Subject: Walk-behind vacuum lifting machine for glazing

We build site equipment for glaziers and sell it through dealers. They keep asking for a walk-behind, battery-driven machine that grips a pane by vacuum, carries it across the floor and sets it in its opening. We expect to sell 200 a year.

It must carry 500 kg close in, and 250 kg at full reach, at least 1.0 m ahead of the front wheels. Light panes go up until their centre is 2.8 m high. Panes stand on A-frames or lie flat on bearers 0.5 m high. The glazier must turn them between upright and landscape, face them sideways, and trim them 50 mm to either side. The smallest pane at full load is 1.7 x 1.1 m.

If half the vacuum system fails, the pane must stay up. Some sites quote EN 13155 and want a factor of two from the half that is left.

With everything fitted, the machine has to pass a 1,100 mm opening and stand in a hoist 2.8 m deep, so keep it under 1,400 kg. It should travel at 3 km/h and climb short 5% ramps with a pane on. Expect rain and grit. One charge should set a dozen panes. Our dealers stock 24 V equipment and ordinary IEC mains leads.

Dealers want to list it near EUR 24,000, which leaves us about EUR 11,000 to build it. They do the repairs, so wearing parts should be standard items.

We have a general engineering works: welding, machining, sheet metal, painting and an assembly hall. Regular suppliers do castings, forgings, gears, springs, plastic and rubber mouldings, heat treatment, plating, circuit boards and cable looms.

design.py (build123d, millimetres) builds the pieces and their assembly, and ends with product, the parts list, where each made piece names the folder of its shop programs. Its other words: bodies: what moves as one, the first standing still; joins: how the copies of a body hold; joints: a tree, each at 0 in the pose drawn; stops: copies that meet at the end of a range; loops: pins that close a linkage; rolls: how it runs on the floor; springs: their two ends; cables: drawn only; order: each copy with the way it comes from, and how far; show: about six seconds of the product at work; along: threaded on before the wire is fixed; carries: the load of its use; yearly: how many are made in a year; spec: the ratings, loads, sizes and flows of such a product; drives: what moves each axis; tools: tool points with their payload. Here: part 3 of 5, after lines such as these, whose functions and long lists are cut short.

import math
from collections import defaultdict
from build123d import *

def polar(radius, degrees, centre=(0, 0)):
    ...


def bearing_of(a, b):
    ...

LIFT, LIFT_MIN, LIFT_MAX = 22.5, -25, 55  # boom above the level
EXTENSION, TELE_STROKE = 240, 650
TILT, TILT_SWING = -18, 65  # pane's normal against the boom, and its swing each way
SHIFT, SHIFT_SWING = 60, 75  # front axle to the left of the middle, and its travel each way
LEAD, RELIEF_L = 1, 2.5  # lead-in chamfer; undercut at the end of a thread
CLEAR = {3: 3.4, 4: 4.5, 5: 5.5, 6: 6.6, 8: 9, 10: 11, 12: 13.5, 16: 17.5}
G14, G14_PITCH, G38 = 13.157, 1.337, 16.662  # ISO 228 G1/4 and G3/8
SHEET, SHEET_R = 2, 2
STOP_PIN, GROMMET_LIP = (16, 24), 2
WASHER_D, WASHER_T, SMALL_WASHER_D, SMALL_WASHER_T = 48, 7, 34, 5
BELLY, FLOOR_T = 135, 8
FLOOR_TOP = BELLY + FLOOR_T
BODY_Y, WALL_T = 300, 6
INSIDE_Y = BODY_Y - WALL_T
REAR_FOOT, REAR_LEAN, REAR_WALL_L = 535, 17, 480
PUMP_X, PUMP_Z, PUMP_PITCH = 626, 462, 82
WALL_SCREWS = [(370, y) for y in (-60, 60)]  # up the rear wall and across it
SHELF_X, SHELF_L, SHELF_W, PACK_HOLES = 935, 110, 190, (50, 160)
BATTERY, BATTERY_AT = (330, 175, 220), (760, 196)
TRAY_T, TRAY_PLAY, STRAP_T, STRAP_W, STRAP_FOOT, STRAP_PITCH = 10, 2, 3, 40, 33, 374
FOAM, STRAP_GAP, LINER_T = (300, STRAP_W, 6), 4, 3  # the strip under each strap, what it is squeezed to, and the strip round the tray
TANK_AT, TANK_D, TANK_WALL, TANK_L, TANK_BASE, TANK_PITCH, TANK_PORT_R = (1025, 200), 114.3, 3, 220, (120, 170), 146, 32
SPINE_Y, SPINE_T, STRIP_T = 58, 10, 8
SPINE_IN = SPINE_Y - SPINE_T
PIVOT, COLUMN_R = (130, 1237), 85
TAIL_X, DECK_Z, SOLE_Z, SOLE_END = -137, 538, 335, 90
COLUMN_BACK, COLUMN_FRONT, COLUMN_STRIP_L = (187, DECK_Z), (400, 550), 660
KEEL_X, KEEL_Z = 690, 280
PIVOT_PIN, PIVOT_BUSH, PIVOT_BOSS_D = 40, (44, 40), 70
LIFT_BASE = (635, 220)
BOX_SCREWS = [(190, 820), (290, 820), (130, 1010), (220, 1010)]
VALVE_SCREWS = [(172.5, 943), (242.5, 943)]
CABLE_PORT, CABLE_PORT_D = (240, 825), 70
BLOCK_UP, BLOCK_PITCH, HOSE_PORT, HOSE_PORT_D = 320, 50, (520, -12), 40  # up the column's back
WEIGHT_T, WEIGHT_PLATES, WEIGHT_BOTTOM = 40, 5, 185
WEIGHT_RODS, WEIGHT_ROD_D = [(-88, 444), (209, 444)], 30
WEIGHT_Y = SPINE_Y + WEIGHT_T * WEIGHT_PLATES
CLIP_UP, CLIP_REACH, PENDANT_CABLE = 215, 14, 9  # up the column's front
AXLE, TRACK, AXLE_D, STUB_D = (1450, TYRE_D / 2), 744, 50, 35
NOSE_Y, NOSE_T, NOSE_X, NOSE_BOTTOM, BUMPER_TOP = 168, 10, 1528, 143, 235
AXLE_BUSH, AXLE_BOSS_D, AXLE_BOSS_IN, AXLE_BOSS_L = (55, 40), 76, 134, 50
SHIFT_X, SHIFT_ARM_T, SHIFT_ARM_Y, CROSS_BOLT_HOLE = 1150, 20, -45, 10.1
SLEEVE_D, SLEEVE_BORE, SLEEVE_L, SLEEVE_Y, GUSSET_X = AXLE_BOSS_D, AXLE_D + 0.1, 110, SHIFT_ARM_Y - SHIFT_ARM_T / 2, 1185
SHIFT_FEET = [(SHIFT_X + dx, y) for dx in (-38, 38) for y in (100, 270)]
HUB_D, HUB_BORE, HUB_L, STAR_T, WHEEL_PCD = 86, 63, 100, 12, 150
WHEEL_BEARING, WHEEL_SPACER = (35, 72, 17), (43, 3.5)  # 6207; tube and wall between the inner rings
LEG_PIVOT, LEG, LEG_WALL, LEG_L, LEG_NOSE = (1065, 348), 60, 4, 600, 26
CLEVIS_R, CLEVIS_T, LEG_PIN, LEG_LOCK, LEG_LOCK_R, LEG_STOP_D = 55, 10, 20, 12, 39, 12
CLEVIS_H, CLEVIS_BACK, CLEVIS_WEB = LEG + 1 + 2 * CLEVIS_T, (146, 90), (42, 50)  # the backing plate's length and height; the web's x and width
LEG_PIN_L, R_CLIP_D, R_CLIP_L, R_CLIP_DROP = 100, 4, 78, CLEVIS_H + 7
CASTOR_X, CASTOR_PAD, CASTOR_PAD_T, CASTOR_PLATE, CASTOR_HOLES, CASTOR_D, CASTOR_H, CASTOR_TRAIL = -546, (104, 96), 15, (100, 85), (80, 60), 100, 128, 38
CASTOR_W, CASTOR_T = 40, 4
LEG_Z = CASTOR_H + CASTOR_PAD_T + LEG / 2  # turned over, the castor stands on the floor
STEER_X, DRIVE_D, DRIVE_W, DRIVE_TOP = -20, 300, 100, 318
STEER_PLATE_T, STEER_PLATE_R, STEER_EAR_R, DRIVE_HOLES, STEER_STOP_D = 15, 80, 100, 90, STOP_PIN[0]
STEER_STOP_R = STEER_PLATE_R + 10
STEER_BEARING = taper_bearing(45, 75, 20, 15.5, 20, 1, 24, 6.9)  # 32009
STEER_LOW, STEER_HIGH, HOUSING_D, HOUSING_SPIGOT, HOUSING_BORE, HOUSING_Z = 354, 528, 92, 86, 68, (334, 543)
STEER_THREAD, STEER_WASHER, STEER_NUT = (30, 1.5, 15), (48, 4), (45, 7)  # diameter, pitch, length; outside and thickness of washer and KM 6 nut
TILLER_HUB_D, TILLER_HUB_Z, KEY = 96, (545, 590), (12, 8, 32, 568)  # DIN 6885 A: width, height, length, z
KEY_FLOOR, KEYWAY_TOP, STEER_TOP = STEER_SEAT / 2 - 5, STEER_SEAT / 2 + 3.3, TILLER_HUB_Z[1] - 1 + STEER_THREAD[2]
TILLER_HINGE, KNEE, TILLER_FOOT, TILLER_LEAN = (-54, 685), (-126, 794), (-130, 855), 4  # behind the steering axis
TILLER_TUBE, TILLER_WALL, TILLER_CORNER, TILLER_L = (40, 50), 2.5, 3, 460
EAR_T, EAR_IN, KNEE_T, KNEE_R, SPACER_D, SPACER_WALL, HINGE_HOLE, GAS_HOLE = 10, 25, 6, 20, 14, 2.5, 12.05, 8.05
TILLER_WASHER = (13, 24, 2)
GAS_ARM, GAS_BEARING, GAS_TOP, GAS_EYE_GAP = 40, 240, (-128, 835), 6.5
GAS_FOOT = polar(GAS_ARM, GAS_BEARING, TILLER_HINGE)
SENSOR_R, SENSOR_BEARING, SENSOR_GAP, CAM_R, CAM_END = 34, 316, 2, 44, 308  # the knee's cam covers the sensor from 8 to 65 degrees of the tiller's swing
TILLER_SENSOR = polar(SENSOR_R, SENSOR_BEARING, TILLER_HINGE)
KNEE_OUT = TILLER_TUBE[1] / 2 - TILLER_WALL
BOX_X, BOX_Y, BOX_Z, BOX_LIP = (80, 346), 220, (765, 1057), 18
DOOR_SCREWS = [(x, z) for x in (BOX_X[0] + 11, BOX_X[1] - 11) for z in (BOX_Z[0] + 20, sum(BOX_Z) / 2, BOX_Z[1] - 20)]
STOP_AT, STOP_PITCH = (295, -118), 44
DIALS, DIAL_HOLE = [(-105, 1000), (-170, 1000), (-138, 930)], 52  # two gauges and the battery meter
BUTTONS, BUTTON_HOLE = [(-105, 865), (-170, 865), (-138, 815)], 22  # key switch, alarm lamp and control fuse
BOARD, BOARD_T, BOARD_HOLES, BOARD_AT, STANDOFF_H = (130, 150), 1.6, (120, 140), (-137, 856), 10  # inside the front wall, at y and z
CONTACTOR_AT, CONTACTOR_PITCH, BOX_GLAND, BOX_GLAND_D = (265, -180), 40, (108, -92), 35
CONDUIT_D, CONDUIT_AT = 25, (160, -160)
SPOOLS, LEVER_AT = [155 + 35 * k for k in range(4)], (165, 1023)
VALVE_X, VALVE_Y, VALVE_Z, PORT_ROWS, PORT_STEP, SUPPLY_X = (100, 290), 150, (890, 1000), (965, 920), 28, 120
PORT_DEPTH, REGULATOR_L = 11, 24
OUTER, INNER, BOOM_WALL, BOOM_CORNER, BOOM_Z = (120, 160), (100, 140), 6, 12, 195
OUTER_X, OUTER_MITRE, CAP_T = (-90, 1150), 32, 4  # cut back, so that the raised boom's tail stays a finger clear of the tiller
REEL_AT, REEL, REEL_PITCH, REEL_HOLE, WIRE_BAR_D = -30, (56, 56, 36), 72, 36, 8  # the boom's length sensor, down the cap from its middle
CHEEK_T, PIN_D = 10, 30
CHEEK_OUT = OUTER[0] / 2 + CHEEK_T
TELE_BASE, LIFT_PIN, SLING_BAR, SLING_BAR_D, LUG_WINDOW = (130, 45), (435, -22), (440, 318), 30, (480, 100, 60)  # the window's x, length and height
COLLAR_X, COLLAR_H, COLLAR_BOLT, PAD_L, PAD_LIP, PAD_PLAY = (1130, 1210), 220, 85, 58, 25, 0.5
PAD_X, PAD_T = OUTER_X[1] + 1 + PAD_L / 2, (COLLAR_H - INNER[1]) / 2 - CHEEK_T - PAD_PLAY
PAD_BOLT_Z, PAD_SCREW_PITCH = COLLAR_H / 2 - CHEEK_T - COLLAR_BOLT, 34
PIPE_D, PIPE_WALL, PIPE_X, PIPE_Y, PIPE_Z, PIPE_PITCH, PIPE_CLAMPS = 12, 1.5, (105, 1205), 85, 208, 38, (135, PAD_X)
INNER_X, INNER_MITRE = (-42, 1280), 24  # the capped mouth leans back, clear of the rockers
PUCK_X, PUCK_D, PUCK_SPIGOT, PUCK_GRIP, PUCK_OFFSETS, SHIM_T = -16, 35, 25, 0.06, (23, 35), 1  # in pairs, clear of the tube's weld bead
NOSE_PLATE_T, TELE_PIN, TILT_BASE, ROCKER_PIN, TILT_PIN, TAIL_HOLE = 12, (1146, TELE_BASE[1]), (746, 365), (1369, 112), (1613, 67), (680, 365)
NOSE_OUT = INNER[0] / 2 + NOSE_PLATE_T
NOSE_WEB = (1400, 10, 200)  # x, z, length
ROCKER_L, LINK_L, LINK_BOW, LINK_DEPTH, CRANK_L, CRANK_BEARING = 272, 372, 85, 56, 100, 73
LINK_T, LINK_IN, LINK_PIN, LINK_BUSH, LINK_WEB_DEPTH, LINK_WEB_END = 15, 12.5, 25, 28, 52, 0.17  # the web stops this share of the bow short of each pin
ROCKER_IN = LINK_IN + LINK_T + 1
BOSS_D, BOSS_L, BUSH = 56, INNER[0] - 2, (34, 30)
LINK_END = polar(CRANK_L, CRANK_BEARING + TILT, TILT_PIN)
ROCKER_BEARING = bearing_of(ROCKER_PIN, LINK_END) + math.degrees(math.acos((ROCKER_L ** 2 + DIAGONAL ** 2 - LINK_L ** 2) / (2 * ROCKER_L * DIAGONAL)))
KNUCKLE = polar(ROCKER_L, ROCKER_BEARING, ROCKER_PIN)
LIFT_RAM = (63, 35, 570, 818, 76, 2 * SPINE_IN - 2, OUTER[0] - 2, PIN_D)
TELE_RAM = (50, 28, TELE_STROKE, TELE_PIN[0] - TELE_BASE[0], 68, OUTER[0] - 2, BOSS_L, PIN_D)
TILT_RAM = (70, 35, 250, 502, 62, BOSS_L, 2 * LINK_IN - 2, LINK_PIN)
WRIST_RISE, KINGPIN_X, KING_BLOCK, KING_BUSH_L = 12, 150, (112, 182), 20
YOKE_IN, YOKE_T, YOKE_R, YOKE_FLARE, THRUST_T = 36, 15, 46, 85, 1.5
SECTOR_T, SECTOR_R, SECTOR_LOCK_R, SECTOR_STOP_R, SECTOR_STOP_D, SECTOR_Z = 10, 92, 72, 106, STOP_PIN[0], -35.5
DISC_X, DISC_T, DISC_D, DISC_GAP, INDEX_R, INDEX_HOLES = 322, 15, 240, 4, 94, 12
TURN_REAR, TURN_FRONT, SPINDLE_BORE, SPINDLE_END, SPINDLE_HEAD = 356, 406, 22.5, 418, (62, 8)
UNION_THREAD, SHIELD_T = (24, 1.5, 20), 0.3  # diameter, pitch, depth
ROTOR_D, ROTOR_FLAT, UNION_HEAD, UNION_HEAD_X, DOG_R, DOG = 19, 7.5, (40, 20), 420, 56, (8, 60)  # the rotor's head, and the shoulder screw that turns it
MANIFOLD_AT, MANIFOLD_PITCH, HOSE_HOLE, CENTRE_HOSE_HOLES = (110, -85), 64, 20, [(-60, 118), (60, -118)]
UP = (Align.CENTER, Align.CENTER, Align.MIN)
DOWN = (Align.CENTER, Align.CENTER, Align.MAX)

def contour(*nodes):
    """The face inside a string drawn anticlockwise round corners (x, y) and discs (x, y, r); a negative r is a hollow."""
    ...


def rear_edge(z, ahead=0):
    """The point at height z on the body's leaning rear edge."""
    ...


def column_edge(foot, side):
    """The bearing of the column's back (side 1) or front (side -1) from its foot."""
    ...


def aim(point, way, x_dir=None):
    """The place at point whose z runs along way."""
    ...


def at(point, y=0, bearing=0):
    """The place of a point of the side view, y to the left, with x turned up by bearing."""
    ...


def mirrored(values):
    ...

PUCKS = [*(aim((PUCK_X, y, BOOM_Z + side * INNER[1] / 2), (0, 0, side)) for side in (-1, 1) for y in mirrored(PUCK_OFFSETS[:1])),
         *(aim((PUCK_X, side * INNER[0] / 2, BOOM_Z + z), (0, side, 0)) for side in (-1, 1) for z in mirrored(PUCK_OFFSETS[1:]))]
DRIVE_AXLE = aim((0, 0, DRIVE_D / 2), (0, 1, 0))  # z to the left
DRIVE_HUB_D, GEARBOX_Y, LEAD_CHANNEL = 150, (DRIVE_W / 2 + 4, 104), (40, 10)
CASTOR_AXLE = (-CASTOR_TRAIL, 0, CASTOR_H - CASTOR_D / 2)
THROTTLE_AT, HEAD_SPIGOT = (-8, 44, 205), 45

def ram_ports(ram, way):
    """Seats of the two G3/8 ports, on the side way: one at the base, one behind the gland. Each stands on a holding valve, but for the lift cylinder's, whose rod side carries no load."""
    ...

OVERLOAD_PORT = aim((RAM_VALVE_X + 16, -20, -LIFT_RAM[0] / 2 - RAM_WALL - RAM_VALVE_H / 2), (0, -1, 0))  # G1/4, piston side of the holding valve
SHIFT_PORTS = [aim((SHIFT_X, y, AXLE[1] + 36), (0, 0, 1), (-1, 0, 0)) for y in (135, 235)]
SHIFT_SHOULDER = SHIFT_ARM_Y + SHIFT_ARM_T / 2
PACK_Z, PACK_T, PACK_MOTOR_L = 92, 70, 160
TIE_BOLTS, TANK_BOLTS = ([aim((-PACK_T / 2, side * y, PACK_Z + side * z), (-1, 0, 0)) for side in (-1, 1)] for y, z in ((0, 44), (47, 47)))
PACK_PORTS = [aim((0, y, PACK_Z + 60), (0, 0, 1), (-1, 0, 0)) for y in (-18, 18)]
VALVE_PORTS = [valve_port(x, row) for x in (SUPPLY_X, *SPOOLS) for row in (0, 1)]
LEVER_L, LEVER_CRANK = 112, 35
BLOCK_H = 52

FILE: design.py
BLOCK_PORTS = [aim((side * 45, y, z), (side, 0, 0)) for y, z in ((-33, 14), (-11, 40), (11, 14), (33, 40)) for side in (-1, 1)]  # staggered, to let a spanner in


def make_lock_block():
    with BuildPart() as block:  # x runs up the column, z is outward
        Box(90, 2 * SPINE_IN, BLOCK_H, align=UP)
        with Locations((0, 0, BLOCK_H)), GridLocations(0, 48, 1, 2):
            Cylinder(17, 40, align=UP)  # solenoids
        with GridLocations(BLOCK_PITCH, 0, 2, 1):
            Hole(CLEAR[8] / 2)
        with Locations(*BLOCK_PORTS):
            Hole(G14 / 2, 11)
    return block.part


BANJO_H, BANJO_TIP, TAIL_L, UNION_L, COUPLER_L, LINE_BORE = 18, (52, 0, 9), 56, 40, 22, 6


def make_hose_banjo():
    with BuildPart() as banjo:  # with its two bonded seals
        Cylinder(13, BANJO_H, align=UP)
        chamfer(banjo.edges().filter_by(GeomType.CIRCLE), 1.5)
        with Locations(aim(BANJO_TIP, (1, 0, 0))):
            Cylinder(5, BANJO_TIP[0], align=DOWN)
            Cylinder(8.5, 32, align=DOWN)  # ferrule
        Hole(G38 / 2 + 0.1)
    return banjo.part


def make_banjo_bolt():
    with BuildPart() as bolt:  # hollow; its passages are not drawn
        Cylinder(G38 / 2, BANJO_H + PORT_DEPTH - 1, align=DOWN)
        with BuildSketch():
            RegularPolygon(22 / 2, 6, major_radius=False)
        extrude(amount=7)
    return bolt.part


def make_hose_tail():
    with BuildPart() as tail:
        Cylinder(G14 / 2, 10, align=DOWN)
        with BuildSketch():
            RegularPolygon(8.5, 6, major_radius=False)
        extrude(amount=14)
        Cylinder(5, TAIL_L, align=UP)
        with Locations((0, 0, TAIL_L)):
            Cylinder(8.5, 32, align=DOWN)
    return tail.part


def make_pipe_union():
    with BuildPart() as union:
        with BuildSketch(Plane.XY.offset(-10)):
            RegularPolygon(9.5, 6, major_radius=False)
        extrude(amount=20)
        Cylinder(8, UNION_L, align=UP)
        Cylinder(PIPE_D / 2, 10, align=DOWN, mode=Mode.SUBTRACT)
        Hole(LINE_BORE / 2)
    return union.part


def make_pipe_clamp():
    with BuildPart() as clamp:  # DIN 3015 twin clamp; its two halves are drawn as one
        Box(28, PIPE_PITCH + 30, 2 * (PIPE_Y - CHEEK_OUT) - 3, align=UP)
        fillet(clamp.edges().filter_by(Axis.Z), 3)
        with Locations(*[aim((0, y, PIPE_Y - CHEEK_OUT), (1, 0, 0)) for y in mirrored([PIPE_PITCH / 2])]):
            Hole(PIPE_D / 2)
        Hole(CLEAR[6] / 2)
    return clamp.part


# Vacuum

PUMP_NIPPLE = aim((134, 40, 48), (1, 0, 0))


def make_vacuum_pump():
    with BuildPart() as pump:  # on its rubber-mounted foot
        Box(PUMP_PITCH + 24, 60, 16, align=UP)
        with Locations(aim((-50, 0, 46), (1, 0, 0))):
            Cylinder(32, 115, align=UP)
        with Locations((92, 14, 48)):
            Box(56, 96, 62)
        with Locations(PUMP_NIPPLE):
            Cylinder(5, 14, align=DOWN)
        with GridLocations(PUMP_PITCH, 0, 2, 1):
            Cylinder(8 / 2, 13, align=UP, mode=Mode.SUBTRACT)
    return pump.part


def make_port_part(d, height, cap=None):
    """A part that screws into a G1/4 port: check valve, switch, or valve with its coil."""
    with BuildPart() as part:
        Cylinder(G14 / 2, 8, align=DOWN)
        with BuildSketch():
            RegularPolygon(9.5, 6, major_radius=False)
        extrude(amount=10)
        with Locations((0, 0, 10)):
            Cylinder(d / 2, height - 10, align=UP)
        if cap:
            with Locations((0, 0, height)):
                Box(*cap, align=UP)
    return part.part


CUP_PORT = aim((-17, 0, 24), (-1, 0, 0), (0, 0, 1))
CROSS_SWITCH, CROSS_OUTLET, CROSS_TAPPING = aim((11, 0, 30), (1, 0, 0)), Pos(0, 0, 50), aim((0, 18, 30), (0, 1, 0))


def make_release_valve():
    with BuildPart() as valve:
        add(make_port_part(24, 36, (30, 30, 38)))
        with Locations(CUP_PORT):
            Cylinder(10, 12, align=DOWN)
            Hole(G14 / 2, 9)
    return valve.part


def make_line_cross():
    """It screws into a release valve's cup port, so that switch and gauge read the cups' vacuum."""
    with BuildPart() as cross:
        add(make_port_part(17, 19, (22, 22, 22)))
        with Locations(CROSS_OUTLET, CROSS_TAPPING):
            Cylinder(6.5, 10, align=DOWN)
        with Locations(CROSS_SWITCH):
            Hole(G14 / 2, 9)
    return cross.part


BALL_VALVE_L, BALL_AT, BALL_STEM = 33, 12, (12, 15)  # without its handle, the valve turns clear of the cup's cradle
STEM_SQUARE, STEM_TIP, HANDLE_FLOOR = 5, aim((0, BALL_STEM[1], BALL_AT), (0, 1, 0)), 2


def make_ball_valve():
    with BuildPart() as body:
        Cylinder(G14 / 2, 9, align=DOWN)
        with BuildSketch():
            RegularPolygon(10, 6, major_radius=False)
        extrude(amount=BALL_VALVE_L)
        with Locations(aim((0, 0, BALL_AT), (0, 1, 0))):
            Cylinder(5, BALL_STEM[0], align=UP)
            Box(STEM_SQUARE, STEM_SQUARE, BALL_STEM[1], align=UP)
        Hole(4)
        with Locations(STEM_TIP):
            Cylinder(3 / 2, 6, align=DOWN, mode=Mode.SUBTRACT)
        with Locations((0, 0, BALL_VALVE_L)):
            Hole(G14 / 2, 9)
    return body.part


def make_ball_valve_handle():
    with BuildPart() as handle:
        with Locations(aim((0, BALL_STEM[0], BALL_AT), (0, 1, 0))):
            Cylinder(6, 13, align=UP)
            Box(STEM_SQUARE, STEM_SQUARE, BALL_STEM[1] - BALL_STEM[0], align=UP, mode=Mode.SUBTRACT)
        with BuildSketch(Plane.XZ.offset(-BALL_STEM[1] - HANDLE_FLOOR)):
            with Locations((0, BALL_AT)):
                SlotOverall(24, 6, rotation=90)
        extrude(amount=-8)
        with Locations(STEM_TIP * Pos(0, 0, HANDLE_FLOOR + 8)):
            CounterBoreHole(CLEAR[3] / 2, 6.5 / 2, 8)
    return handle.part


PUSH_TIP = (22, 0, 16)


def make_push_elbow():
    with BuildPart() as elbow:
        Cylinder(G14 / 2, 8, align=DOWN)
        with BuildSketch():
            RegularPolygon(8.5, 6, major_radius=False)
        extrude(amount=6)
        Cylinder(7, PUSH_TIP[2] + 7.5, align=UP)
        with Locations(aim(PUSH_TIP, (1, 0, 0))):
            Cylinder(6.8, PUSH_TIP[0], align=DOWN)
            Hole(LINE_BORE / 2, PUSH_TIP[0])
        with Locations((0, 0, PUSH_TIP[2] + 4)):
            Hole(LINE_BORE / 2 + 0.5, PUSH_TIP[2] + 12)
    return elbow.part


UNION_X, ROTOR_END = DISC_X - SPINDLE_HEAD[1], UNION_HEAD_X + UNION_HEAD[1] - 4
UNION_INLETS, UNION_OUTLETS = [aim((-34, 0, z), (-1, 0, 0)) for z in (-16, -36)], [aim((side * 32, 0, UNION_HEAD[1] / 2), (side, 0, 0)) for side in (-1, 1)]


def make_union_body():
    with BuildPart() as body:
        Cylinder(22, 52, align=DOWN)
        Cylinder(UNION_THREAD[0] / 2, 16, align=UP)
        with Locations(*UNION_INLETS):
            Cylinder(6.5, 14, align=DOWN)
        with Locations((0, 0, -44)):
            Cylinder(ROTOR_D / 2 + 0.05, 60, align=UP, mode=Mode.SUBTRACT)
            Cylinder(12.05, 6.1, align=UP, mode=Mode.SUBTRACT)
    return body.part


def make_union_rotor():
    """Both passages run in its stem, through the spindle to the head."""
    with BuildPart() as rotor:
        with Locations((0, 0, -43.95)):
            Cylinder(ROTOR_D / 2, ROTOR_END - UNION_X + 43.95, align=UP)
            Cylinder(12, 6, align=UP)
        with Locations((0, ROTOR_FLAT, UNION_HEAD_X - UNION_X)):
            Box(ROTOR_D, ROTOR_D, UNION_HEAD[1], align=(Align.CENTER, Align.MIN, Align.MIN), mode=Mode.SUBTRACT)
        with Locations((0, 0, ROTOR_END - UNION_X)):
            Hole(4 / 2, 8)
    return rotor.part


def make_union_head():
    with BuildPart() as head:
        Cylinder(UNION_HEAD[0] / 2, UNION_HEAD[1], align=UP)
        with Locations(*UNION_OUTLETS):
            Cylinder(6.5, 14, align=DOWN)
        with BuildSketch():  # torque arm
            add(contour((0, 0, 14), (0, DOG_R, 11)))
            with Locations((0, DOG_R)):
                SlotOverall(DOG[0] + 4, DOG[0] + 0.1, rotation=90, mode=Mode.SUBTRACT)
        extrude(amount=4)
        with BuildSketch():
            Circle(ROTOR_D / 2 + 0.02)
            with Locations((0, ROTOR_FLAT + 0.02)):
                Rectangle(ROTOR_D, ROTOR_D, align=(Align.CENTER, Align.MIN), mode=Mode.SUBTRACT)
        extrude(amount=ROTOR_END - UNION_HEAD_X, mode=Mode.SUBTRACT)
        Hole(CLEAR[4] / 2)
    return head.part


MANIFOLD_PORTS = [(0, y, 32) for y in (-21, -7, 7, 21)]


def make_manifold():
    with BuildPart() as block:
        Box(22, MANIFOLD_PITCH + 12, 20, align=UP)
        with Locations(*MANIFOLD_PORTS):
            Cylinder(6.5, 12, align=DOWN)
        with GridLocations(0, MANIFOLD_PITCH, 1, 2):
            Hole(CLEAR[4] / 2)
    return block.part


def make_pipe_coupler():
    with BuildPart() as coupler:
        with Locations((0, 0, -10)):
            Cone(9, 6.5, COUPLER_L + 10, align=UP)
        Cylinder(PIPE_D / 2, 10, align=DOWN, mode=Mode.SUBTRACT)
        Hole(LINE_BORE / 2)
    return coupler.part


# Electrics

POSTS = [(x, 55, BATTERY[2] + 14) for x in (-130, 130)]
FUSE_STUDS = [(x, y, 44) for x, y in ((-14, 28), (-14, -28), (16, -30), (16, 0), (16, 30))]  # battery, main fuse, vacuum circuits A and B, charger
CONTROLLER_STUDS = [(28 * k, -34, 60) for k in range(-2, 3)]  # B-, U, V, W, B+
CONTROLLER_PLUGS = [(16 * k - 64, 39, 62) for k in range(9)] + [(x, 16, 62) for x in (-48, -8, 24)]  # keyed sockets
CONTROLLER_SHIFT = 10  # behind its screws, to leave room round the stop switch's studs
CONTACTOR_STUDS = [(x, -10, 84) for x in (15, -15)]
STOP_STUDS = [(0, y, -70) for y in (15, -15)]
CHARGER = (190, 100, 58)


def make_battery():
    with BuildPart() as battery:
        Box(*BATTERY, align=UP)
        fillet(battery.edges().filter_by(Axis.Z), 6)
        fillet(battery.edges().group_by(Axis.Z)[-1], 4)
        with Locations(*POSTS):
            Cylinder(10, 14, align=DOWN)
    return battery.part


def make_tray_liner():
    with BuildPart() as liner:
        with BuildSketch():
            RectangleRounded(BATTERY[0] + 2 * TRAY_PLAY, BATTERY[1] + 2 * TRAY_PLAY, 3)
            Rectangle(BATTERY[0] + 2 * (TRAY_PLAY - LINER_T), BATTERY[1] + 2 * (TRAY_PLAY - LINER_T), mode=Mode.SUBTRACT)
        extrude(amount=TRAY_T)
    return liner.part


def make_battery_foam():
    with BuildPart() as strip:
        Box(*FOAM, align=DOWN)
    return strip.part


def wall_unit(length, width, height):
    """A case on a foot plate that two screws hold to the rear wall."""
    pitch = 2 * WALL_SCREWS[1][1]
    with BuildPart() as unit:
        Box(length, pitch + 18, 4, align=UP)
        Box(length, width, height, align=UP)
        with GridLocations(0, pitch, 1, 2):
            Hole(CLEAR[6] / 2)
    return unit.part


def make_charger():
    with BuildPart() as charger:
        add(wall_unit(*CHARGER))
        with Locations((0, 0, CHARGER[2])), GridLocations(0, 10, 1, 10):
            Box(CHARGER[0], 3, 8, align=UP)
        with BuildSketch(Plane.YZ.offset(CHARGER[0] / 2)):  # IEC 60320 C14 inlet, reached under the hood's rear edge
            add(contour((-12, 22), (12, 22), (12, 33), (7, 38), (-7, 38), (-12, 33)))
        extrude(amount=-17, mode=Mode.SUBTRACT)
    return charger.part


def make_main_fuse():
    with BuildPart() as holder:
        add(wall_unit(60, 96, 32))
        with Locations(*FUSE_STUDS):
            Cylinder(4, 12, align=DOWN)
    return holder.part

def make_controller():
    with BuildPart() as unit:
        Box(150, 100, 50, align=UP)
        fillet(unit.edges().filter_by(Axis.Z), 6)
        with Locations(*CONTROLLER_STUDS):
            Cylinder(7, 10, align=DOWN)
        with Locations(*CONTROLLER_PLUGS):
            Box(12, 16, 12, align=DOWN)
        with Locations((CONTROLLER_SHIFT, 0, 50)), GridLocations(VALVE_SCREWS[1][0] - VALVE_SCREWS[0][0], 0, 2, 1):
            Hole(CLEAR[8] / 2)
    return unit.part


def make_contactor():
    with BuildPart() as contactor:
        Box(50, CONTACTOR_PITCH + 20, 70, align=UP)
        with Locations(*CONTACTOR_STUDS):
            Cylinder(4, 14, align=DOWN)
        with GridLocations(0, CONTACTOR_PITCH, 1, 2):
            Cylinder(4 / 2, 9, align=UP, mode=Mode.SUBTRACT)
    return contactor.part


def make_boom_sensor():
    with BuildPart() as sensor:  # a draw-wire reel with an inclinometer
        Box(*REEL, align=UP)
        fillet(sensor.edges().group_by(Axis.Z)[-1], 6)
        Box(REEL[0], REEL_PITCH + 14, 4, align=UP)
        Cylinder(6, CAP_T, align=DOWN)
        with GridLocations(0, REEL_PITCH, 1, 2):
            Hole(CLEAR[4] / 2)
    return sensor.part


def make_panel_part(hole, bezel, front, depth):
    with BuildPart() as part:
        Cylinder(bezel / 2, front, align=UP)
        chamfer(part.edges().group_by(Axis.Z)[-1], 1.5)
        with Locations((0, 0, front)):
            Hole(bezel / 2 - 4, 1.5)
        Cylinder(hole / 2, depth, align=DOWN)
    return part.part


def make_stop_switch():
    with BuildPart() as switch:
        Box(52, STOP_PITCH + 16, 58, align=DOWN)
        Cylinder(8.5, 12, align=UP)
        Cylinder(6, 20, align=UP)
        Cylinder(6 / 2, 32, align=UP)  # the knob screws on
        with GridLocations(0, STOP_PITCH, 1, 2):
            Hole(4 / 2, 10)
        with Locations(*STOP_STUDS):
            Cylinder(4, 12, align=UP)
    return switch.part


def make_stop_knob():
    with BuildPart() as knob:
        with BuildSketch(Plane.XZ):
            with BuildLine():
                Polyline((0, 54), (0, 34), (3, 34), (3, 20), (11, 20), (13, 36), (26, 42), (26, 47))
                RadiusArc((26, 47), (0, 54), -52)
            make_face()
        revolve(axis=Axis.Z)
    return knob.part


PENDANT, PENDANT_AT = (62, 220, 50), (385, -205)


def make_pendant():
    with BuildPart() as pendant:
        Box(*PENDANT, align=UP)
        fillet(pendant.edges(), 12)
        with Locations((0, -20, PENDANT[2])), GridLocations(0, 42, 1, 4):  # release, grip, grip, release
            Cylinder(13, 6, align=UP)
        with Locations(aim((0, PENDANT[1] / 2, PENDANT[2] / 2), (0, 1, 0))):
            Cone(13, 7, 36, align=UP)
    return pendant.part


# Where every copy stands, what joins it, and the order of assembly

PLACES, BODIES, JOINS = defaultdict(list), defaultdict(list, frame=[]), []
ABOVE, BELOW, AHEAD, BEHIND, LEFT, RIGHT = (0, 0, 1), (0, 0, -1), (1, 0, 0), (-1, 0, 0), (0, 1, 0), (0, -1, 0)
SIDES = (-1, 1)
HERE = Location()


def spot(place, point=(0, 0, 0)):
    return [round(v, 3) for v in (place * Pos(*point)).position]


def heading(place, way=ABOVE):
    return [round(v, 5) for v in (place * Pos(*way)).position - place.position]


class Bench:
    """Puts a group together. Places and ways are in its own frame; without a way, a copy comes along its own z."""

    def __init__(self, name, body="frame", frame=HERE):
        self.name, self.body, self.frame, self.steps = name, body, frame, []

    def copy(self, piece, place=HERE, body=None):
        PLACES[piece].append(self.frame * place)
        BODIES[body or self.body].append(name := f"{piece}-{len(PLACES[piece])}")
        return name

    def fit(self, names, way=ABOVE, travel=300):
        move = {"path": [heading(self.frame, leg) for leg in way]} if isinstance(way, list) else {"from": heading(self.frame, way), "travel": travel}
        self.steps.append({"put": names, **(move if self.steps else {})})
        return names

    def put(self, piece, place=HERE, way=None, travel=300, body=None, **joins):
        name = self.copy(piece, place, body)
        self.fit([name], way or tuple(heading(place)), travel)
        JOINS.extend([name, other, how] for how, others in joins.items() for other in others)
        return name

    def screws(self, piece, places, travel=100, body=None):
        return self.fit([self.copy(piece, place, body) for place in places], tuple(heading(places[0])), travel)

    def rod(self, ram, place, body):
        return [self.copy(f"{ram} {piece}", place, body) for piece in ("rod", "rod eye")]

    def add(self, group, way=ABOVE, travel=600):
        self.steps.append({"group": group.name, "steps": group.steps})
        self.fit(["@" + group.name], way, travel)

    def capped(self, seat, body=None, washer="End washer", t=WASHER_T, screw="Screw M10x25 countersunk"):
        name = self.put(washer, seat, travel=30, body=body)
        self.put(screw, seat * Pos(0, 0, t), travel=40, body=body)
        return name

    def banjo(self, port, travel=40, body=None):
        self.put("Hose banjo", port, travel=travel, body=body)
        self.put("Banjo bolt", port * Pos(0, 0, BANJO_H), travel=travel, body=body)

    def pinned(self, piece, middle, half, body=None, *washer):
        name = self.put(piece, middle, travel=2 * half + 10, body=body)
        for end in (HERE, Rot(180, 0, 0)):
            self.capped(middle * end * Pos(0, 0, half), body, *washer)
        return name

    def bushed(self, piece, start, length, bush_l, into):
        """A bush pressed into each end of a bore."""
        self.put(piece, start * Pos(0, 0, LEAD / 2), tuple(heading(start, BELOW)), 60, press=[into])
        self.put(piece, start * Pos(0, 0, length - bush_l - LEAD / 2), travel=60, press=[into])


def across(point, y=0):
    """The place at a point of the side view whose z points to the left."""
    return aim((point[0], y, point[1]), LEFT)


def outward(point, y):
    return aim((point[0], y, point[1]), (0, math.copysign(1, y), 0))


def grid(place, x_pitch, y_pitch):
    return [place * Pos(x, y) for x in sorted({-x_pitch / 2, x_pitch / 2}) for y in sorted({-y_pitch / 2, y_pitch / 2})]


BOOM = at(PIVOT, 0, LIFT)
SLIDE = BOOM * Pos(EXTENSION, 0, 0)
WRIST = SLIDE * at(TILT_PIN, 0, TILT)
HEAD = WRIST * Pos(0, 0, WRIST_RISE)
STEER = Pos(STEER_X, 0, 0)
COLUMN, COLUMN_FACE = at(COLUMN_BACK, 0, column_edge(COLUMN_BACK, 1)), at(COLUMN_FRONT, 0, column_edge(COLUMN_FRONT, -1))
REAR_WALLS = [at(rear_edge(BELLY), side * (INSIDE_Y + SPINE_Y) / 2, 90 + REAR_LEAN) for side in SIDES]
LEGS = [Pos(LEG_PIVOT[0], side * LEG_PIVOT[1], LEG_Z) for side in SIDES]
SIDE_NAMES = ("right", "left")
robot = Bench("robot")

# Screws without a lock nut go in with medium threadlocker, and port threads with thread sealant.

# Chassis, MIG welded
spine = Bench("spine")
right = spine.put("Spine plate", Pos(0, SPINE_T / 2 - SPINE_Y, 0))
sole = spine.put("Sole", way=LEFT, weld=[right])
spine.put("Stop pin", Pos(STEER_X + STEER_STOP_R, 0, SOLE_Z + STRIP_T - STOP_PIN[1]), BELOW, 50, weld=[sole])
housing = spine.put("Steering housing", STEER, weld=[sole])
deck = spine.put("Deck", weld=[right, housing])
strips = [sole, deck, spine.put("Tail plate", way=BEHIND, weld=[right, sole, deck]), spine.put("Column back", COLUMN, LEFT, weld=[right]),
          spine.put("Column front", COLUMN_FACE, LEFT, weld=[right])]
spines = [right, spine.put("Spine plate", Pos(0, SPINE_Y - SPINE_T / 2, 0), LEFT, weld=strips)]
PIVOT_BOSS = across(PIVOT, (1 - OUTER[0]) / 2)
pivot_boss = spine.put("Pivot boss", PIVOT_BOSS, weld=spines)
chassis = Bench("chassis")
floor = chassis.put("Floor")
chassis.add(spine, ABOVE, 100)
JOINS += [[plate, floor, "weld"] for plate in spines]
cross = chassis.put("Cross wall", weld=[floor, *spines])
chassis.put("Pack shelf", Pos(SHELF_X, 0, KEEL_Z), weld=spines)
rears = [chassis.put("Rear wall", place, (0, side, 0), weld=[plate]) for place, side, plate in zip(REAR_WALLS, SIDES, spines)]
for side in SIDES:
    chassis.put("Battery tray", Pos(BATTERY_AT[0], side * BATTERY_AT[1], FLOOR_TOP), weld=[floor])
flanks = [chassis.put("Side plate", Pos(0, side * (BODY_Y - WALL_T / 2), 0), (0, side, 0), weld=[floor, cross, rear]) for side, rear in zip(SIDES, rears)]
for side, rear, flank, plate in zip(SIDES, rears, flanks, spines):
    chassis.put("Weight ledge", Pos(0, side * (INSIDE_Y + SPINE_Y) / 2, 0), BEHIND, 100, weld=[rear, flank, plate])
front = chassis.put("Front wall", way=AHEAD, weld=[floor, *flanks])
cheeks = [chassis.put("Nose cheek", Pos(0, side * (NOSE_Y - NOSE_T / 2), 0), AHEAD, weld=[front]) for side in SIDES]
for side in SIDES:
    chassis.put("Front rib", Pos(0, side * (NOSE_Y - NOSE_T / 2), 0), [(-70, 0, 0), (0, 0, 300)], weld=[floor, front])
chassis.put("Bumper", way=AHEAD, weld=cheeks)
axle_bosses = [chassis.put("Axle boss", outward(AXLE, side * AXLE_BOSS_IN), weld=[cheek]) for side, cheek in zip(SIDES, cheeks)]
for side, place, flank in zip(SIDES, LEGS, flanks):
    flip = Rot(90 - 90 * side, 0, 0)
    back = chassis.put("Clevis back", outward((LEG_PIVOT[0], LEG_Z + (CLEVIS_BACK[1] - CLEVIS_H) / 2), side * BODY_Y), weld=[flank])
    lower = chassis.put("Clevis plate", place * Pos(0, 0, (CLEVIS_T - CLEVIS_H) / 2) * flip, (0, side, 0), weld=[back])
    stop = chassis.put("Leg stop", place * Pos((LEG + LEG_STOP_D) / 2, side * 33, 0), weld=[lower])
    web = chassis.put("Clevis web", Pos(LEG_PIVOT[0], side * (BODY_Y + WALL_T + CLEVIS_WEB[1] / 2), LEG_Z), weld=[back, lower])
    chassis.put("Clevis plate", place * Pos(0, 0, (CLEVIS_H - CLEVIS_T) / 2) * flip, (0, side, 0), weld=[back, stop, web])
robot.add(chassis)
robot.bushed("Bush 40", PIVOT_BOSS, OUTER[0] - 1, PIVOT_BUSH[1], pivot_boss)
for side, seat in zip(SIDES, axle_bosses):
    robot.put("Bush 50", outward(AXLE, side * (AXLE_BOSS_IN + 5)), travel=60, press=[seat])
robot.put("Column grommet", COLUMN * Pos(*HOSE_PORT), travel=30, snap=["Column back-1"])

# Side shift, front axle and wheels
robot.fit([robot.copy("Shift barrel"), robot.copy("Shift rod", across((SHIFT_X, AXLE[1]), SHIFT + SHIFT_SHOULDER), "axle")], [(0, 0, 135), (-90, 0, 0), (0, 0, 500)])
robot.screws("Screw M10x25", [aim((x, y, BELLY), BELOW) for x, y in SHIFT_FEET], 40)
for port in SHIFT_PORTS:
    robot.put("Hose tail", port, [(0, 0, 70), (-90, 0, 0), (0, 0, 500)])
arm = Bench("shift arm", "axle")
sleeve = arm.put("Shift sleeve", across(AXLE, SHIFT + SLEEVE_Y))
ARM, CROSS_BOLT = at(AXLE, SHIFT + SHIFT_ARM_Y), at(AXLE, SHIFT + SLEEVE_Y + SLEEVE_L / 2)
blade = arm.put("Shift arm", ARM, BEHIND, 50, weld=[sleeve])
arm.put("Shift gusset", ARM, weld=[sleeve, blade])
robot.add(arm, [(0, -45, 0), (0, 0, 90), (450, 0, 0)])
robot.put("Nut M16", aim((SHIFT_X, SHIFT + SHIFT_ARM_Y - SHIFT_ARM_T / 2, AXLE[1]), RIGHT), [(0, -60, 0), (0, 0, 120), (-90, 0, 0), (0, 0, 500)], body="axle")
robot.put("Axle", across(AXLE, SHIFT), travel=750, body="axle")
robot.put("Bolt M10x90", CROSS_BOLT * Pos(0, 0, SLEEVE_D / 2), travel=100, body="axle")
robot.put("Nut M10", CROSS_BOLT * Rot(180, 0, 0) * Pos(0, 0, SLEEVE_D / 2), travel=30, body="axle")
WHEELS = [outward(AXLE, SHIFT + side * TRACK / 2) for side in SIDES]
for side, name, place in zip(SIDES, SIDE_NAMES, WHEELS):
    wheel = Bench(name + " wheel", name + " wheel", place * Rot(0, 0, 24))
    hub = wheel.put("Wheel hub")
    wheel.put("Hub star", weld=[hub])
    for way in (BELOW, ABOVE):
        seat = aim((0, 0, way[2] * (HUB_L / 2 - WHEEL_BEARING[2])), way)
        rings = wheel.fit([wheel.copy("Wheel bearing outer", seat), wheel.copy("Wheel bearing inner", seat, "axle")], way, 40)
        JOINS.append([rings[0], hub, "press"])  # the inner ring slides on its stub, and the end washer clamps it
        if way == BELOW:
            wheel.put("Wheel spacer", Pos(0, 0, WHEEL_BEARING[2] - HUB_L / 2), travel=100, body="axle")
    wheel.fit([wheel.copy("Rim"), wheel.copy("Tyre")], BELOW, 150)
    wheel.screws("Bolt M12x20", [aim((*polar(WHEEL_PCD / 2, 72 * k), -STAR_T / 2 - 8), BELOW) for k in range(5)], 70)
    robot.add(wheel, (0, side, 0), 200)
    robot.capped(place * Pos(0, 0, HUB_L / 2), "axle")

# Steering, drive unit and tiller
LOW_SEAT, HIGH_SEAT = aim((0, 0, STEER_LOW + STEER_BEARING[2]), BELOW), aim((0, 0, STEER_HIGH - STEER_BEARING[2]), ABOVE)
for seat in (LOW_SEAT, HIGH_SEAT):
    robot.put("Steering bearing cup", STEER * seat, travel=60, press=[housing])
fork = Bench("drive", "steering", STEER)
spindle = fork.put("Steering spindle", weld=[fork.put("Steering plate")])
fork.put("Steering shield", LOW_SEAT * Pos(0, 0, STEER_BEARING[2]), ABOVE)
fork.put("Steering bearing cone", LOW_SEAT, ABOVE, press=[spindle])  # pressed home while the spindle's foot stands on the anvil
fork.put("Steering spacer", Pos(0, 0, STEER_LOW + STEER_BEARING[2]))
MOTOR = aim((0, -GEARBOX_Y[0], DRIVE_D / 2), RIGHT)
fork.fit([fork.copy("Drive gearbox"), fork.copy("Drive cover", across((0, DRIVE_D / 2 - 6), GEARBOX_Y[1])), fork.copy("Drive motor", MOTOR), fork.copy("Drive brake", MOTOR * Pos(0, 0, 48)),
          fork.copy("Drive rim", DRIVE_AXLE * Pos(0, 0, -DRIVE_W / 2 - 2), "drive wheel"), fork.copy("Drive tyre", DRIVE_AXLE, "drive wheel")], BELOW, 100)
fork.screws("Screw M10x25 countersunk", grid(Pos(0, 0, DRIVE_TOP + STEER_PLATE_T), DRIVE_HOLES, DRIVE_HOLES))
robot.add(fork, BELOW, 300)
robot.put("Steering bearing cone", STEER * HIGH_SEAT, travel=110, body="steering")  # it slides on, down to the spacer
robot.put("Steering seal", STEER * Pos(0, 0, HOUSING_Z[1] - 10), travel=80, press=[housing])
robot.put("Key", STEER * aim((KEY_FLOOR, 0, KEY[3]), AHEAD, ABOVE), travel=30, body="steering")
yoke = Bench("tiller hub", "steering", STEER)
tiller_hub = yoke.put("Tiller hub")
for side in SIDES:
    ear = yoke.put("Tiller ear", Pos(0, side * (EAR_IN + EAR_T / 2), 0), weld=[tiller_hub])
    yoke.put("Stop boss", outward(GAS_FOOT, side * GAS_EYE_GAP / 2), travel=40, weld=[ear])
robot.add(yoke, ABOVE, 100)
robot.put("Steering washer", STEER * Pos(0, 0, TILLER_HUB_Z[1]), travel=130, body="steering")
robot.put("Steering nut", STEER * Pos(0, 0, TILLER_HUB_Z[1] + STEER_WASHER[1]), travel=130, body="steering")  # it clamps hub, cones and spacer against the spindle's shoulder
tiller = Bench("tiller", "tiller", STEER)
SHAFT = at(TILLER_FOOT, 0, TILLER_LEAN)
GRIP = SHAFT * Pos(0, 0, TILLER_L)
shaft = tiller.put("Tiller tube", SHAFT)
for side in SIDES:
    tiller.put("Tiller knee", Pos(0, side * (KNEE_OUT - KNEE_T / 2), 0), tuple(heading(SHAFT, BELOW)), 100, weld=[shaft])
tiller.fit([tiller.copy("Tiller head", GRIP), tiller.copy("Tiller grip", GRIP), tiller.copy("Tiller grip left", GRIP), tiller.copy("Belly button", GRIP),
            *[tiller.copy("Throttle wheel", GRIP * aim((THROTTLE_AT[0], y, THROTTLE_AT[2]), RIGHT)) for y in (-THROTTLE_AT[1] - 4, THROTTLE_AT[1] + 34)],
            *[tiller.copy("Head buttons", GRIP * aim((8, y, 98), AHEAD)) for y in mirrored([82])], tiller.copy("Horn button", GRIP * aim((27, 0, 165), AHEAD))], tuple(heading(SHAFT)), 80)
tiller.put("Bolt M8x50", GRIP * aim((TILLER_TUBE[0] / 2, 0, -25), AHEAD), travel=60)
tiller.put("Nut M8", GRIP * aim((-TILLER_TUBE[0] / 2, 0, -25), BEHIND), travel=30)
GAS = bearing_of(GAS_FOOT, GAS_TOP)
tiller.fit([tiller.copy("Gas spring tube", at(GAS_FOOT, 0, GAS), "gas spring tube"), tiller.copy("Gas spring rod", at(GAS_TOP, 0, GAS), "gas spring rod")], BEHIND, 150)
for side in SIDES:
    tiller.put("Eye spacer", outward(GAS_TOP, side * GAS_EYE_GAP / 2), BEHIND, 60)
tiller.put("Shoulder screw 8x45", outward(GAS_TOP, KNEE_OUT), travel=70)
tiller.put("Nut M6", outward(GAS_TOP, -KNEE_OUT), travel=30)
robot.add(tiller, [(50, 0, 60), (0, 0, 150)])
for side in SIDES:
    robot.put("Tiller washer", STEER * outward(TILLER_HINGE, side * (EAR_IN - TILLER_WASHER[2])), AHEAD, 60, body="steering")
for point, screw, nut in ((TILLER_HINGE, "Shoulder screw 12x70", "Nut M10"), (GAS_FOOT, "Shoulder screw 8x70", "Nut M6")):
    robot.put(screw, STEER * outward(point, EAR_IN + EAR_T), travel=100, body="steering")
    robot.put(nut, STEER * outward(point, -EAR_IN - EAR_T), travel=30, body="steering")
SENSOR = STEER * outward(TILLER_SENSOR, KNEE_OUT + SENSOR_GAP)
robot.put("Tiller sensor", SENSOR, travel=40, body="steering")
robot.put("Sensor nut", STEER * outward(TILLER_SENSOR, EAR_IN + EAR_T), travel=40, body="steering")

# Counterweights and stabilisers
for point in WEIGHT_RODS:
    robot.put("Weight rod", across(point), travel=400)
for side in SIDES:
    for k in range(WEIGHT_PLATES):
        robot.put("Weight plate", Pos(0, side * (SPINE_Y + (k + 0.5) * WEIGHT_T), 0), (0, side, 0), 300)
    for point in WEIGHT_RODS:
        robot.capped(outward(point, side * WEIGHT_Y))
CASTORS = [place * Pos(CASTOR_X, 0, LEG / 2 + CASTOR_PAD_T) for place in LEGS]
for k, (side, name, place, castor) in enumerate(zip(SIDES, SIDE_NAMES, LEGS, CASTORS)):
    leg = Bench(name + " leg", name + " leg")
    beam = leg.put("Leg", place)
    leg.put("Leg sleeve", place * Pos(0, 0, -LEG / 2), travel=60, weld=[beam])
    leg.put("Castor pad", castor * Pos(0, 0, -CASTOR_PAD_T), weld=[beam])
    roller = castor * aim(CASTOR_AXLE, LEFT)
    leg.fit([leg.copy("Castor plate", castor), leg.copy("Castor fork", castor, name + " castor"), leg.copy("Castor hub", roller, name + " roller"), leg.copy("Castor tyre", roller, name + " roller")])
    leg.screws("Screw M8x16", grid(castor * Pos(0, 0, CASTOR_T), *CASTOR_HOLES), 18)
    robot.add(leg, [(-200, 0, 0), (0, side * 200, 0)])
    top = place * Pos(0, 0, CLEVIS_H / 2)
    robot.put("Leg pin", top * Rot(0, 0, 180), travel=110, rests=[f"Clevis plate-{2 * k + 2}"])  # with its clip off, it is pushed up by its end
    robot.put("R-clip", top * Pos(0, 0, -R_CLIP_DROP) * Rot(90 + 90 * side, 0, 0) * Rot(0, 0, 180), AHEAD, 60, clamp=[f"Leg pin-{k + 1}"])
    robot.put("Lock pin", top * Pos(-LEG_LOCK_R, 0, 0), travel=110, body=name + " lock pin")

# Under the hood
LIFT_TOP = tuple(spot(BOOM * at(LIFT_PIN))[::2])
LIFT_BARREL = at(LIFT_BASE, 0, bearing_of(LIFT_BASE, LIFT_TOP))
robot.fit([robot.copy("Lift barrel", LIFT_BARREL, "lift barrel"), *robot.rod("Lift", LIFT_BARREL * Pos(math.dist(LIFT_BASE, LIFT_TOP), 0, 0), "lift rod")], ABOVE, 600)
robot.pinned("Keel pin", across(LIFT_BASE), SPINE_Y)
LIFT_BANJOS = [LIFT_BARREL * port * Rot(0, 0, turn) for port, turn in zip(ram_ports(LIFT_RAM, BELOW), (0, 180))]
for port in LIFT_BANJOS:
    robot.banjo(port, 30, "lift barrel")
OVERLOAD = LIFT_BARREL * OVERLOAD_PORT
robot.put("Pressure sensor", OVERLOAD, travel=30, body="lift barrel")
PACK = Pos(SHELF_X, 0, KEEL_Z + STRIP_T)
pack = Bench("power unit", frame=PACK)
pack.fit([pack.copy(piece) for piece in ("Pack block", "Pack motor", "Pack tank")])
pack.screws("Motor bolt", [place * Pos(0, 0, PACK_MOTOR_L - 10) for place in TIE_BOLTS], 180)
pack.screws("Screw M6x80", TANK_BOLTS, 260)
robot.add(pack, ABOVE, 450)
robot.screws("Screw M8x16", grid(PACK * Pos(0, 0, 8), *PACK_HOLES))
PACK_BANJOS = [PACK * port * Rot(0, 0, -turn) for port, turn in zip(PACK_PORTS, (20, 20))]
for port in PACK_BANJOS:
    robot.banjo(port)
WALL_UNITS = [place * Pos(WALL_SCREWS[0][0], 0, -WALL_T) * Rot(180, 0, 0) for place in REAR_WALLS]
for piece, place in zip(("Charger", "Main fuse"), WALL_UNITS):
    robot.put(piece, place, travel=100)
    robot.screws("Screw M6x10", grid(place * Pos(0, 0, 4), 0, 2 * WALL_SCREWS[1][1]), 30)
BATTERIES = [Pos(BATTERY_AT[0], side * BATTERY_AT[1], FLOOR_TOP) * Rot(0, 0, 90 + 90 * side) for side in SIDES]
PUMPS = [aim((PUMP_X, side * INSIDE_Y, PUMP_Z), (0, -side, 0)) for side in SIDES]
TANKS = [Pos(TANK_AT[0], side * TANK_AT[1], FLOOR_TOP) for side in SIDES]
TANK_PORTS = [Pos(*polar(TANK_PORT_R, a), WALL_T + TANK_L + STRIP_T) for a in (0, 120, 240)]
CROSS = TANK_PORTS[2] * CUP_PORT
for side, name, battery, pump, place in zip(SIDES, SIDE_NAMES, BATTERIES, PUMPS, TANKS):
    robot.put("Tray liner", battery, travel=520, glue=[f"Battery tray-{SIDES.index(side) + 1}"])
    robot.put("Battery", battery, travel=520)
    strap = Bench(name + " strap", frame=battery)
    strap.put("Battery foam", Pos(0, 0, BATTERY[2] + STRAP_GAP), BELOW, 20, glue=[strap.put("Battery strap")])
    robot.add(strap, ABOVE, 520)
    robot.screws("Screw M6x10", grid(battery * Pos(0, 0, TRAY_T + STRAP_T), STRAP_PITCH, 0))
    robot.put("Vacuum pump", pump, ABOVE)
    robot.screws("Screw M8x16", [outward((PUMP_X + dx, PUMP_Z), side * BODY_Y) for dx in mirrored([PUMP_PITCH / 2])])
    tank = Bench(name + " tank", frame=place)
    shell = tank.put("Tank shell", Pos(0, 0, WALL_T), weld=[tank.put("Tank base")])
    tank.put("Tank lid", Pos(0, 0, WALL_T + TANK_L), weld=[shell])
    for piece, port in zip(("Vacuum switch", "Check valve", "Release valve"), TANK_PORTS):
        tank.put(piece, port, travel=30)
    tank.put("Line cross", CROSS, travel=30)
    tank.put("Vacuum switch", CROSS * CROSS_SWITCH, travel=30)
    robot.add(tank, ABOVE, 450)
    robot.screws("Screw M8x16", grid(place * Pos(0, 0, WALL_T), 0, TANK_PITCH))

# Valve housing, lock block and control box
housing_box = Bench("valve housing")
valve_wrap = housing_box.put("Valve wrap")
housing_box.put("Valve roof", weld=[valve_wrap])
housing_box.put("Valve rail", way=BELOW, travel=20, weld=[valve_wrap])
robot.add(housing_box, LEFT, 200)
robot.screws("Screw M8x12", [outward(point, SPINE_Y + SHEET) for point in BOX_SCREWS])
LEVERS = [Pos(x, *LEVER_AT) for x in SPOOLS]
robot.fit([robot.copy("Lever valve"), *[robot.copy("Valve lever", place, f"lever {k + 1}") for k, place in enumerate(LEVERS)]], [(0, 5, 0), (0, 0, -90), (0, 300, 0)])
robot.screws("Screw M8x100", [outward(point, VALVE_Y) for point in VALVE_SCREWS], 120)
for k, place in enumerate(LEVERS):
    robot.put("Lever knob", place * Pos(0, 0, LEVER_L - 2) * Rot(-LEVER_CRANK, 0, 0), travel=30, body=f"lever {k + 1}")
for port in VALVE_PORTS[2:]:
    robot.put("Flow regulator", port * Pos(0, 0, -PORT_DEPTH), travel=100)
for port in VALVE_PORTS[1::2] + VALVE_PORTS[::2]:
    robot.banjo(port, 80)
BLOCK = COLUMN * Pos(BLOCK_UP, 0, 0)
BLOCK_TAILS = [BLOCK * port for port in BLOCK_PORTS]
block = Bench("lock block")
block.put("Lock block", BLOCK)
for port in BLOCK_TAILS:
    block.put("Hose tail", port, travel=80)
robot.add(block, [(-10, 0, 0), (0, -300, 0)])
robot.screws("Screw M8x60", grid(BLOCK * Pos(0, 0, BLOCK_H), BLOCK_PITCH, 0), 65)
box = Bench("control box")
wrap = box.put("Control wrap")
for point in DOOR_SCREWS:
    box.put("Clinch nut", across(point, 2 * SHEET - BOX_Y), travel=20, press=[wrap])
BOARD_PLACE = aim((BOX_X[1] - STANDOFF_H, *BOARD_AT), BEHIND, RIGHT)
for place in grid(BOARD_PLACE * Pos(0, 0, -STANDOFF_H), *BOARD_HOLES):
    box.put("Standoff", place, AHEAD, 20, press=[wrap])
box.put("Control roof", weld=[wrap])
box.put("Control base", way=BELOW, weld=[wrap])
for point in (BOX_GLAND, CONDUIT_AT):
    box.put("Box grommet", Pos(*point, BOX_Z[0] + SHEET), travel=20, snap=["Control base-1"])
box.put("Vacuum board", BOARD_PLACE, [(-30, 0, 0), (0, -200, 0)])
box.screws("Screw M3x6", grid(BOARD_PLACE * Pos(0, 0, BOARD_T), *BOARD_HOLES), 20)
PANEL = [aim((BOX_X[0], *point), BEHIND) for point in DIALS + BUTTONS]
for piece, place in zip(("Vacuum gauge", "Vacuum gauge", "Battery meter", "Key switch", "Alarm lamp", "Control fuse"), PANEL):
    box.put(piece, place, travel=60)
    box.put(piece + " nut", place * Pos(0, 0, -SHEET - 6), [(50, 0, 0), (0, -200, 0)])
STOP = Pos(*STOP_AT, BOX_Z[1] - SHEET)
box.put("Stop switch", STOP, [(0, 0, -38), (0, -200, 0)])
box.screws("Screw M4x8", grid(STOP * Pos(0, 0, SHEET), 0, STOP_PITCH))
box.put("Stop knob", STOP, travel=40)
robot.add(box, RIGHT, 200)
robot.screws("Screw M8x12", [outward(point, -SPINE_Y - SHEET) for point in BOX_SCREWS], 200)
robot.put("Port grommet", outward(CABLE_PORT, -SPINE_Y - SHEET), travel=200, snap=["Spine plate-1"])
CONTROLLER = outward(((VALVE_SCREWS[0][0] + VALVE_SCREWS[1][0]) / 2 - CONTROLLER_SHIFT, VALVE_SCREWS[0][1]), -SPINE_Y - SHEET)
robot.put("Traction controller", CONTROLLER, [(0, 0, -15), (0, -200, 0)])
robot.screws("Screw M8x60", [outward(point, -SPINE_Y - SHEET - 50) for point in VALVE_SCREWS], 200)
CONTACTOR = Pos(*CONTACTOR_AT, BOX_Z[0] + SHEET)
robot.put("Contactor", CONTACTOR, [(-10, 0, 2), (0, -200, 0)])
robot.screws("Screw M4x8", grid(CONTACTOR * Rot(180, 0, 0) * Pos(0, 0, SHEET), 0, CONTACTOR_PITCH), 20)
robot.put("Control door", way=RIGHT, travel=100)
robot.screws("Screw M4x8", [outward(point, -BOX_Y) for point in DOOR_SCREWS])
CLIP = COLUMN_FACE * Pos(CLIP_UP, 0, 0) * Rot(180, 0, 0)
robot.put("Cable clip", CLIP, travel=30)
robot.put("Screw M6x10", CLIP * Pos(0, 0, 2), travel=30)

# Boom
outer = Bench("outer boom", "boom", BOOM)
outer_tube = outer.put("Outer boom")
CAP = at((OUTER_X[0], BOOM_Z), 0, 90 - OUTER_MITRE)
outer.put("Boom cap", CAP, weld=[outer_tube])
collar = []
for side in SIDES:
    beside = Pos(0, side * (CHEEK_OUT - CHEEK_T / 2), 0)
    collar += [outer.put(piece, beside, (0, side, 0), weld=[outer_tube]) for piece in ("Boom cheek", "Lift lug", "Collar cheek")][2:]
outer.put("Sling bar", across(SLING_BAR), travel=160, weld=["Lift lug-1", "Lift lug-2"])
PADS = [Pos(PAD_X, 0, BOOM_Z) * Rot(turn, 0, 0) * Pos(0, 0, CHEEK_T - COLLAR_H / 2) for turn in (0, 180)]
for piece, place in zip(("Collar strap", "Adjusting strap"), PADS):
    outer.put(piece, place * Pos((OUTER_X[1] + COLLAR_X[1]) / 2 - PAD_X, 0, -CHEEK_T), AHEAD, weld=collar)
inner = Bench("inner boom", "inner boom", SLIDE)
inner_tube = inner.put("Inner boom")
inner.put("Nose cap", at((INNER_X[1], BOOM_Z), 0, INNER_MITRE - 90), weld=[inner_tube])
noses = [inner.put("Nose plate", Pos(0, side * (NOSE_OUT - NOSE_PLATE_T / 2), 0), (0, side, 0), weld=[inner_tube]) for side in SIDES]
inner.put("Nose web", at(NOSE_WEB), BELOW, weld=noses)
REEL_PLACE = CAP * Pos(REEL_AT, 0, CAP_T)
WIRE_BAR = INNER_X[0] + WIRE_BAR_D, round(REEL_PLACE.position.Z)
inner.put("Wire bar", across(WIRE_BAR), BEHIND, 30, weld=[inner_tube])
for place in PUCKS:  # the shims, 0.1 to 2 mm, are chosen to the measured tubes
    inner.put("Puck shim", place, travel=20)
    inner.put("Tail puck", place * Pos(0, 0, SHIM_T), travel=20, press=[inner_tube])
boom = Bench("boom", "boom", BOOM)
boom.add(outer)
boom.add(inner, AHEAD, 1150)
boom.put("Mouth pad", PADS[0], [(70, 0, 0), (0, 0, -100)])
boom.put("Mouth pad", PADS[1], [(70, 0, 0), (0, 0, 27), (0, 200, 0)])
for z in mirrored([COLLAR_BOLT]):
    for piece, side, travel in (("Bolt M10x160", -1, 180), ("Nut M10", 1, 30)):
        seat = outward((PAD_X, BOOM_Z + z), side * CHEEK_OUT)
        boom.put("Washer M10", seat, travel=30)
        boom.put(piece, seat * Pos(0, 0, 2), travel=travel)
boom.screws("Set screw M10x12", grid(PADS[1] * Rot(180, 0, 0) * Pos((OUTER_X[1] + COLLAR_X[1]) / 2 - PAD_X, 0, 12), PAD_SCREW_PITCH, 0), 14)
boom.put("Boom sensor", REEL_PLACE, travel=60)
boom.screws("Screw M4x8", grid(REEL_PLACE * Pos(0, 0, 4), 0, REEL_PITCH), 60)
boom.fit([boom.copy("Telescope barrel", at(TELE_BASE)), *boom.rod("Telescope", Pos(EXTENSION, 0, 0) * at(TELE_PIN), "inner boom")], BELOW, 250)
boom.pinned("Boom pin", across(TELE_BASE), CHEEK_OUT)
boom.pinned("Nose pin", Pos(EXTENSION, 0, 0) * across(TELE_PIN), NOSE_OUT, "inner boom")
TELE_BANJOS = [at(TELE_BASE) * port * Rot(0, 0, turn) for port, turn in zip(ram_ports(TELE_RAM, LEFT), (215, 180))]
for port in TELE_BANJOS:
    boom.banjo(port, 60)
PIPE_ENDS = {}
for side in SIDES:
    clamps = [boom.put("Pipe clamp", outward((x, PIPE_Z), side * CHEEK_OUT), travel=40) for x in PIPE_CLAMPS]
    boom.screws("Screw M6x35", [outward((x, PIPE_Z), side * (2 * PIPE_Y - CHEEK_OUT - 3)) for x in PIPE_CLAMPS])
    for k, z in enumerate(mirrored([PIPE_PITCH / 2])):
        PIPE_ENDS[side, k] = [aim((x, side * PIPE_Y, PIPE_Z + z), way) for x, way in zip(PIPE_X, (BEHIND, AHEAD))]
        pipe = boom.put("Boom pipe", PIPE_ENDS[side, k][0] * Rot(180, 0, 0), BEHIND, 1200, clamp=clamps)
        for end in PIPE_ENDS[side, k]:
            boom.put("Pipe union" if side > 0 else "Pipe coupler", end, travel=30, crimp=[pipe])  # a cutting ring that its nut draws into the pipe
robot.add(boom, ABOVE, 400)
robot.pinned("Pivot pin", across(PIVOT), CHEEK_OUT, "boom")
robot.pinned("Boom pin", across(LIFT_TOP), CHEEK_OUT, "boom")

# Tilt linkage and wrist
LINK_ENDS = ("Link washer", SMALL_WASHER_T, "Screw M6x16 countersunk")
TILT_BARREL = SLIDE * at(TILT_BASE, 0, bearing_of(TILT_BASE, KNUCKLE))

robot.fit([robot.copy("Tilt barrel", TILT_BARREL, "tilt barrel"), *robot.rod("Tilt", TILT_BARREL * Pos(math.dist(TILT_BASE, KNUCKLE), 0, 0), "tilt rod")], tuple(heading(BOOM)), 150)
robot.pinned("Nose pin", SLIDE * across(TILT_BASE), NOSE_OUT, "inner boom")
TILT_BANJOS = [TILT_BARREL * port * Rot(0, 0, turn) for port, turn in zip(ram_ports(TILT_RAM, ABOVE), (12, 20))]
for port in TILT_BANJOS:
    robot.banjo(port, body="tilt barrel")
rocker = Bench("rocker", "rocker", SLIDE * at(ROCKER_PIN, 0, ROCKER_BEARING))
wrist = Bench("wrist", "wrist", WRIST)
for bench, piece in ((rocker, "Rocker plate"), (wrist, "Wrist cheek")):
    hub = bench.put("Link boss", across((0, 0), -BOSS_L / 2))
    plates = [bench.put(piece, Pos(0, side * (ROCKER_IN + LINK_T / 2), 0), (0, side, 0), 60, weld=[hub]) for side in SIDES]
    if bench is wrist:
        king = wrist.put("King block", Pos(0, 0, WRIST_RISE), AHEAD, 100, weld=plates)
        wrist.put("Sector", Pos(KINGPIN_X, 0, WRIST_RISE), BELOW, 50, weld=[king, *plates])
        wrist.bushed("Bush 30x20", Pos(KINGPIN_X, 0, WRIST_RISE + SECTOR_Z + SECTOR_T), YOKE_IN - THRUST_T - SECTOR_Z - SECTOR_T, KING_BUSH_L, king)
    bench.bushed("Bush 30x30", across((0, 0), -BOSS_L / 2), BOSS_L, BUSH[1], hub)
robot.add(rocker, tuple(heading(BOOM, (1, 0, 0.6))), 500)
robot.pinned("Nose pin", SLIDE * across(ROCKER_PIN), NOSE_OUT, "inner boom")
robot.add(wrist, tuple(heading(BOOM, AHEAD)), 200)
robot.pinned("Nose pin", SLIDE * across(TILT_PIN), NOSE_OUT, "inner boom")
link = Bench("link", "link", SLIDE * at(KNUCKLE, 0, bearing_of(KNUCKLE, LINK_END)))
web = link.put("Link web")
plates = [link.put("Link plate", Pos(0, side * (LINK_IN + LINK_T / 2), 0), (0, side, 0), 50, weld=[web]) for side in SIDES]
for side, plate in zip(SIDES, plates):
    for x in (0, LINK_L):
        link.put("Bush 25", outward((x, 0), side * LINK_IN), travel=30, press=[plate])
robot.add(link, tuple(heading(link.frame)), 200)
robot.pinned("Link pin", SLIDE * across(KNUCKLE), ROCKER_IN + LINK_T, "rocker", *LINK_ENDS)
robot.pinned("Link pin", SLIDE * across(LINK_END), ROCKER_IN + LINK_T, "wrist", *LINK_ENDS)
NORMAL = aim((0, 0, 0), AHEAD)
clevis = Bench("yoke", "yoke", HEAD)
disc = clevis.put("Yoke disc")
clevis.put("Rotation spindle", NORMAL, BEHIND, 150, weld=[disc])
clevis.put("Yoke top", Pos(0, 0, YOKE_IN), BEHIND, 50, weld=[disc])
jaw = clevis.put("Yoke bottom", Pos(0, 0, -YOKE_IN - YOKE_T), BEHIND, 50, weld=[disc])
clevis.put("Stop pin", Pos(KINGPIN_X + SECTOR_STOP_R, 0, -YOKE_IN - YOKE_T), BELOW, 40, weld=[jaw])
UNION, ROTOR_HEAD = (NORMAL * Pos(0, 0, x) for x in (UNION_X, UNION_HEAD_X))
clevis.fit([clevis.copy("Union body", UNION), clevis.copy("Union rotor", UNION, "cup frame")], [(UNION_X - ROTOR_END - 5, 0, 0), (0, -150, 0)])
robot.put("Thrust washer", HEAD * Pos(KINGPIN_X, 0, YOKE_IN - THRUST_T), travel=20, body="yoke")
robot.add(clevis, tuple(heading(HEAD, AHEAD)), 200)
robot.pinned("Kingpin", HEAD * Pos(KINGPIN_X, 0, 0) * Rot(180, 0, 0), YOKE_IN + YOKE_T, "yoke")
LOCKS = {"side lock": HEAD * aim((KINGPIN_X + SECTOR_LOCK_R, 0, -YOKE_IN - YOKE_T), BELOW), "rotation lock": HEAD * aim((DISC_X, 0, INDEX_R), BEHIND)}
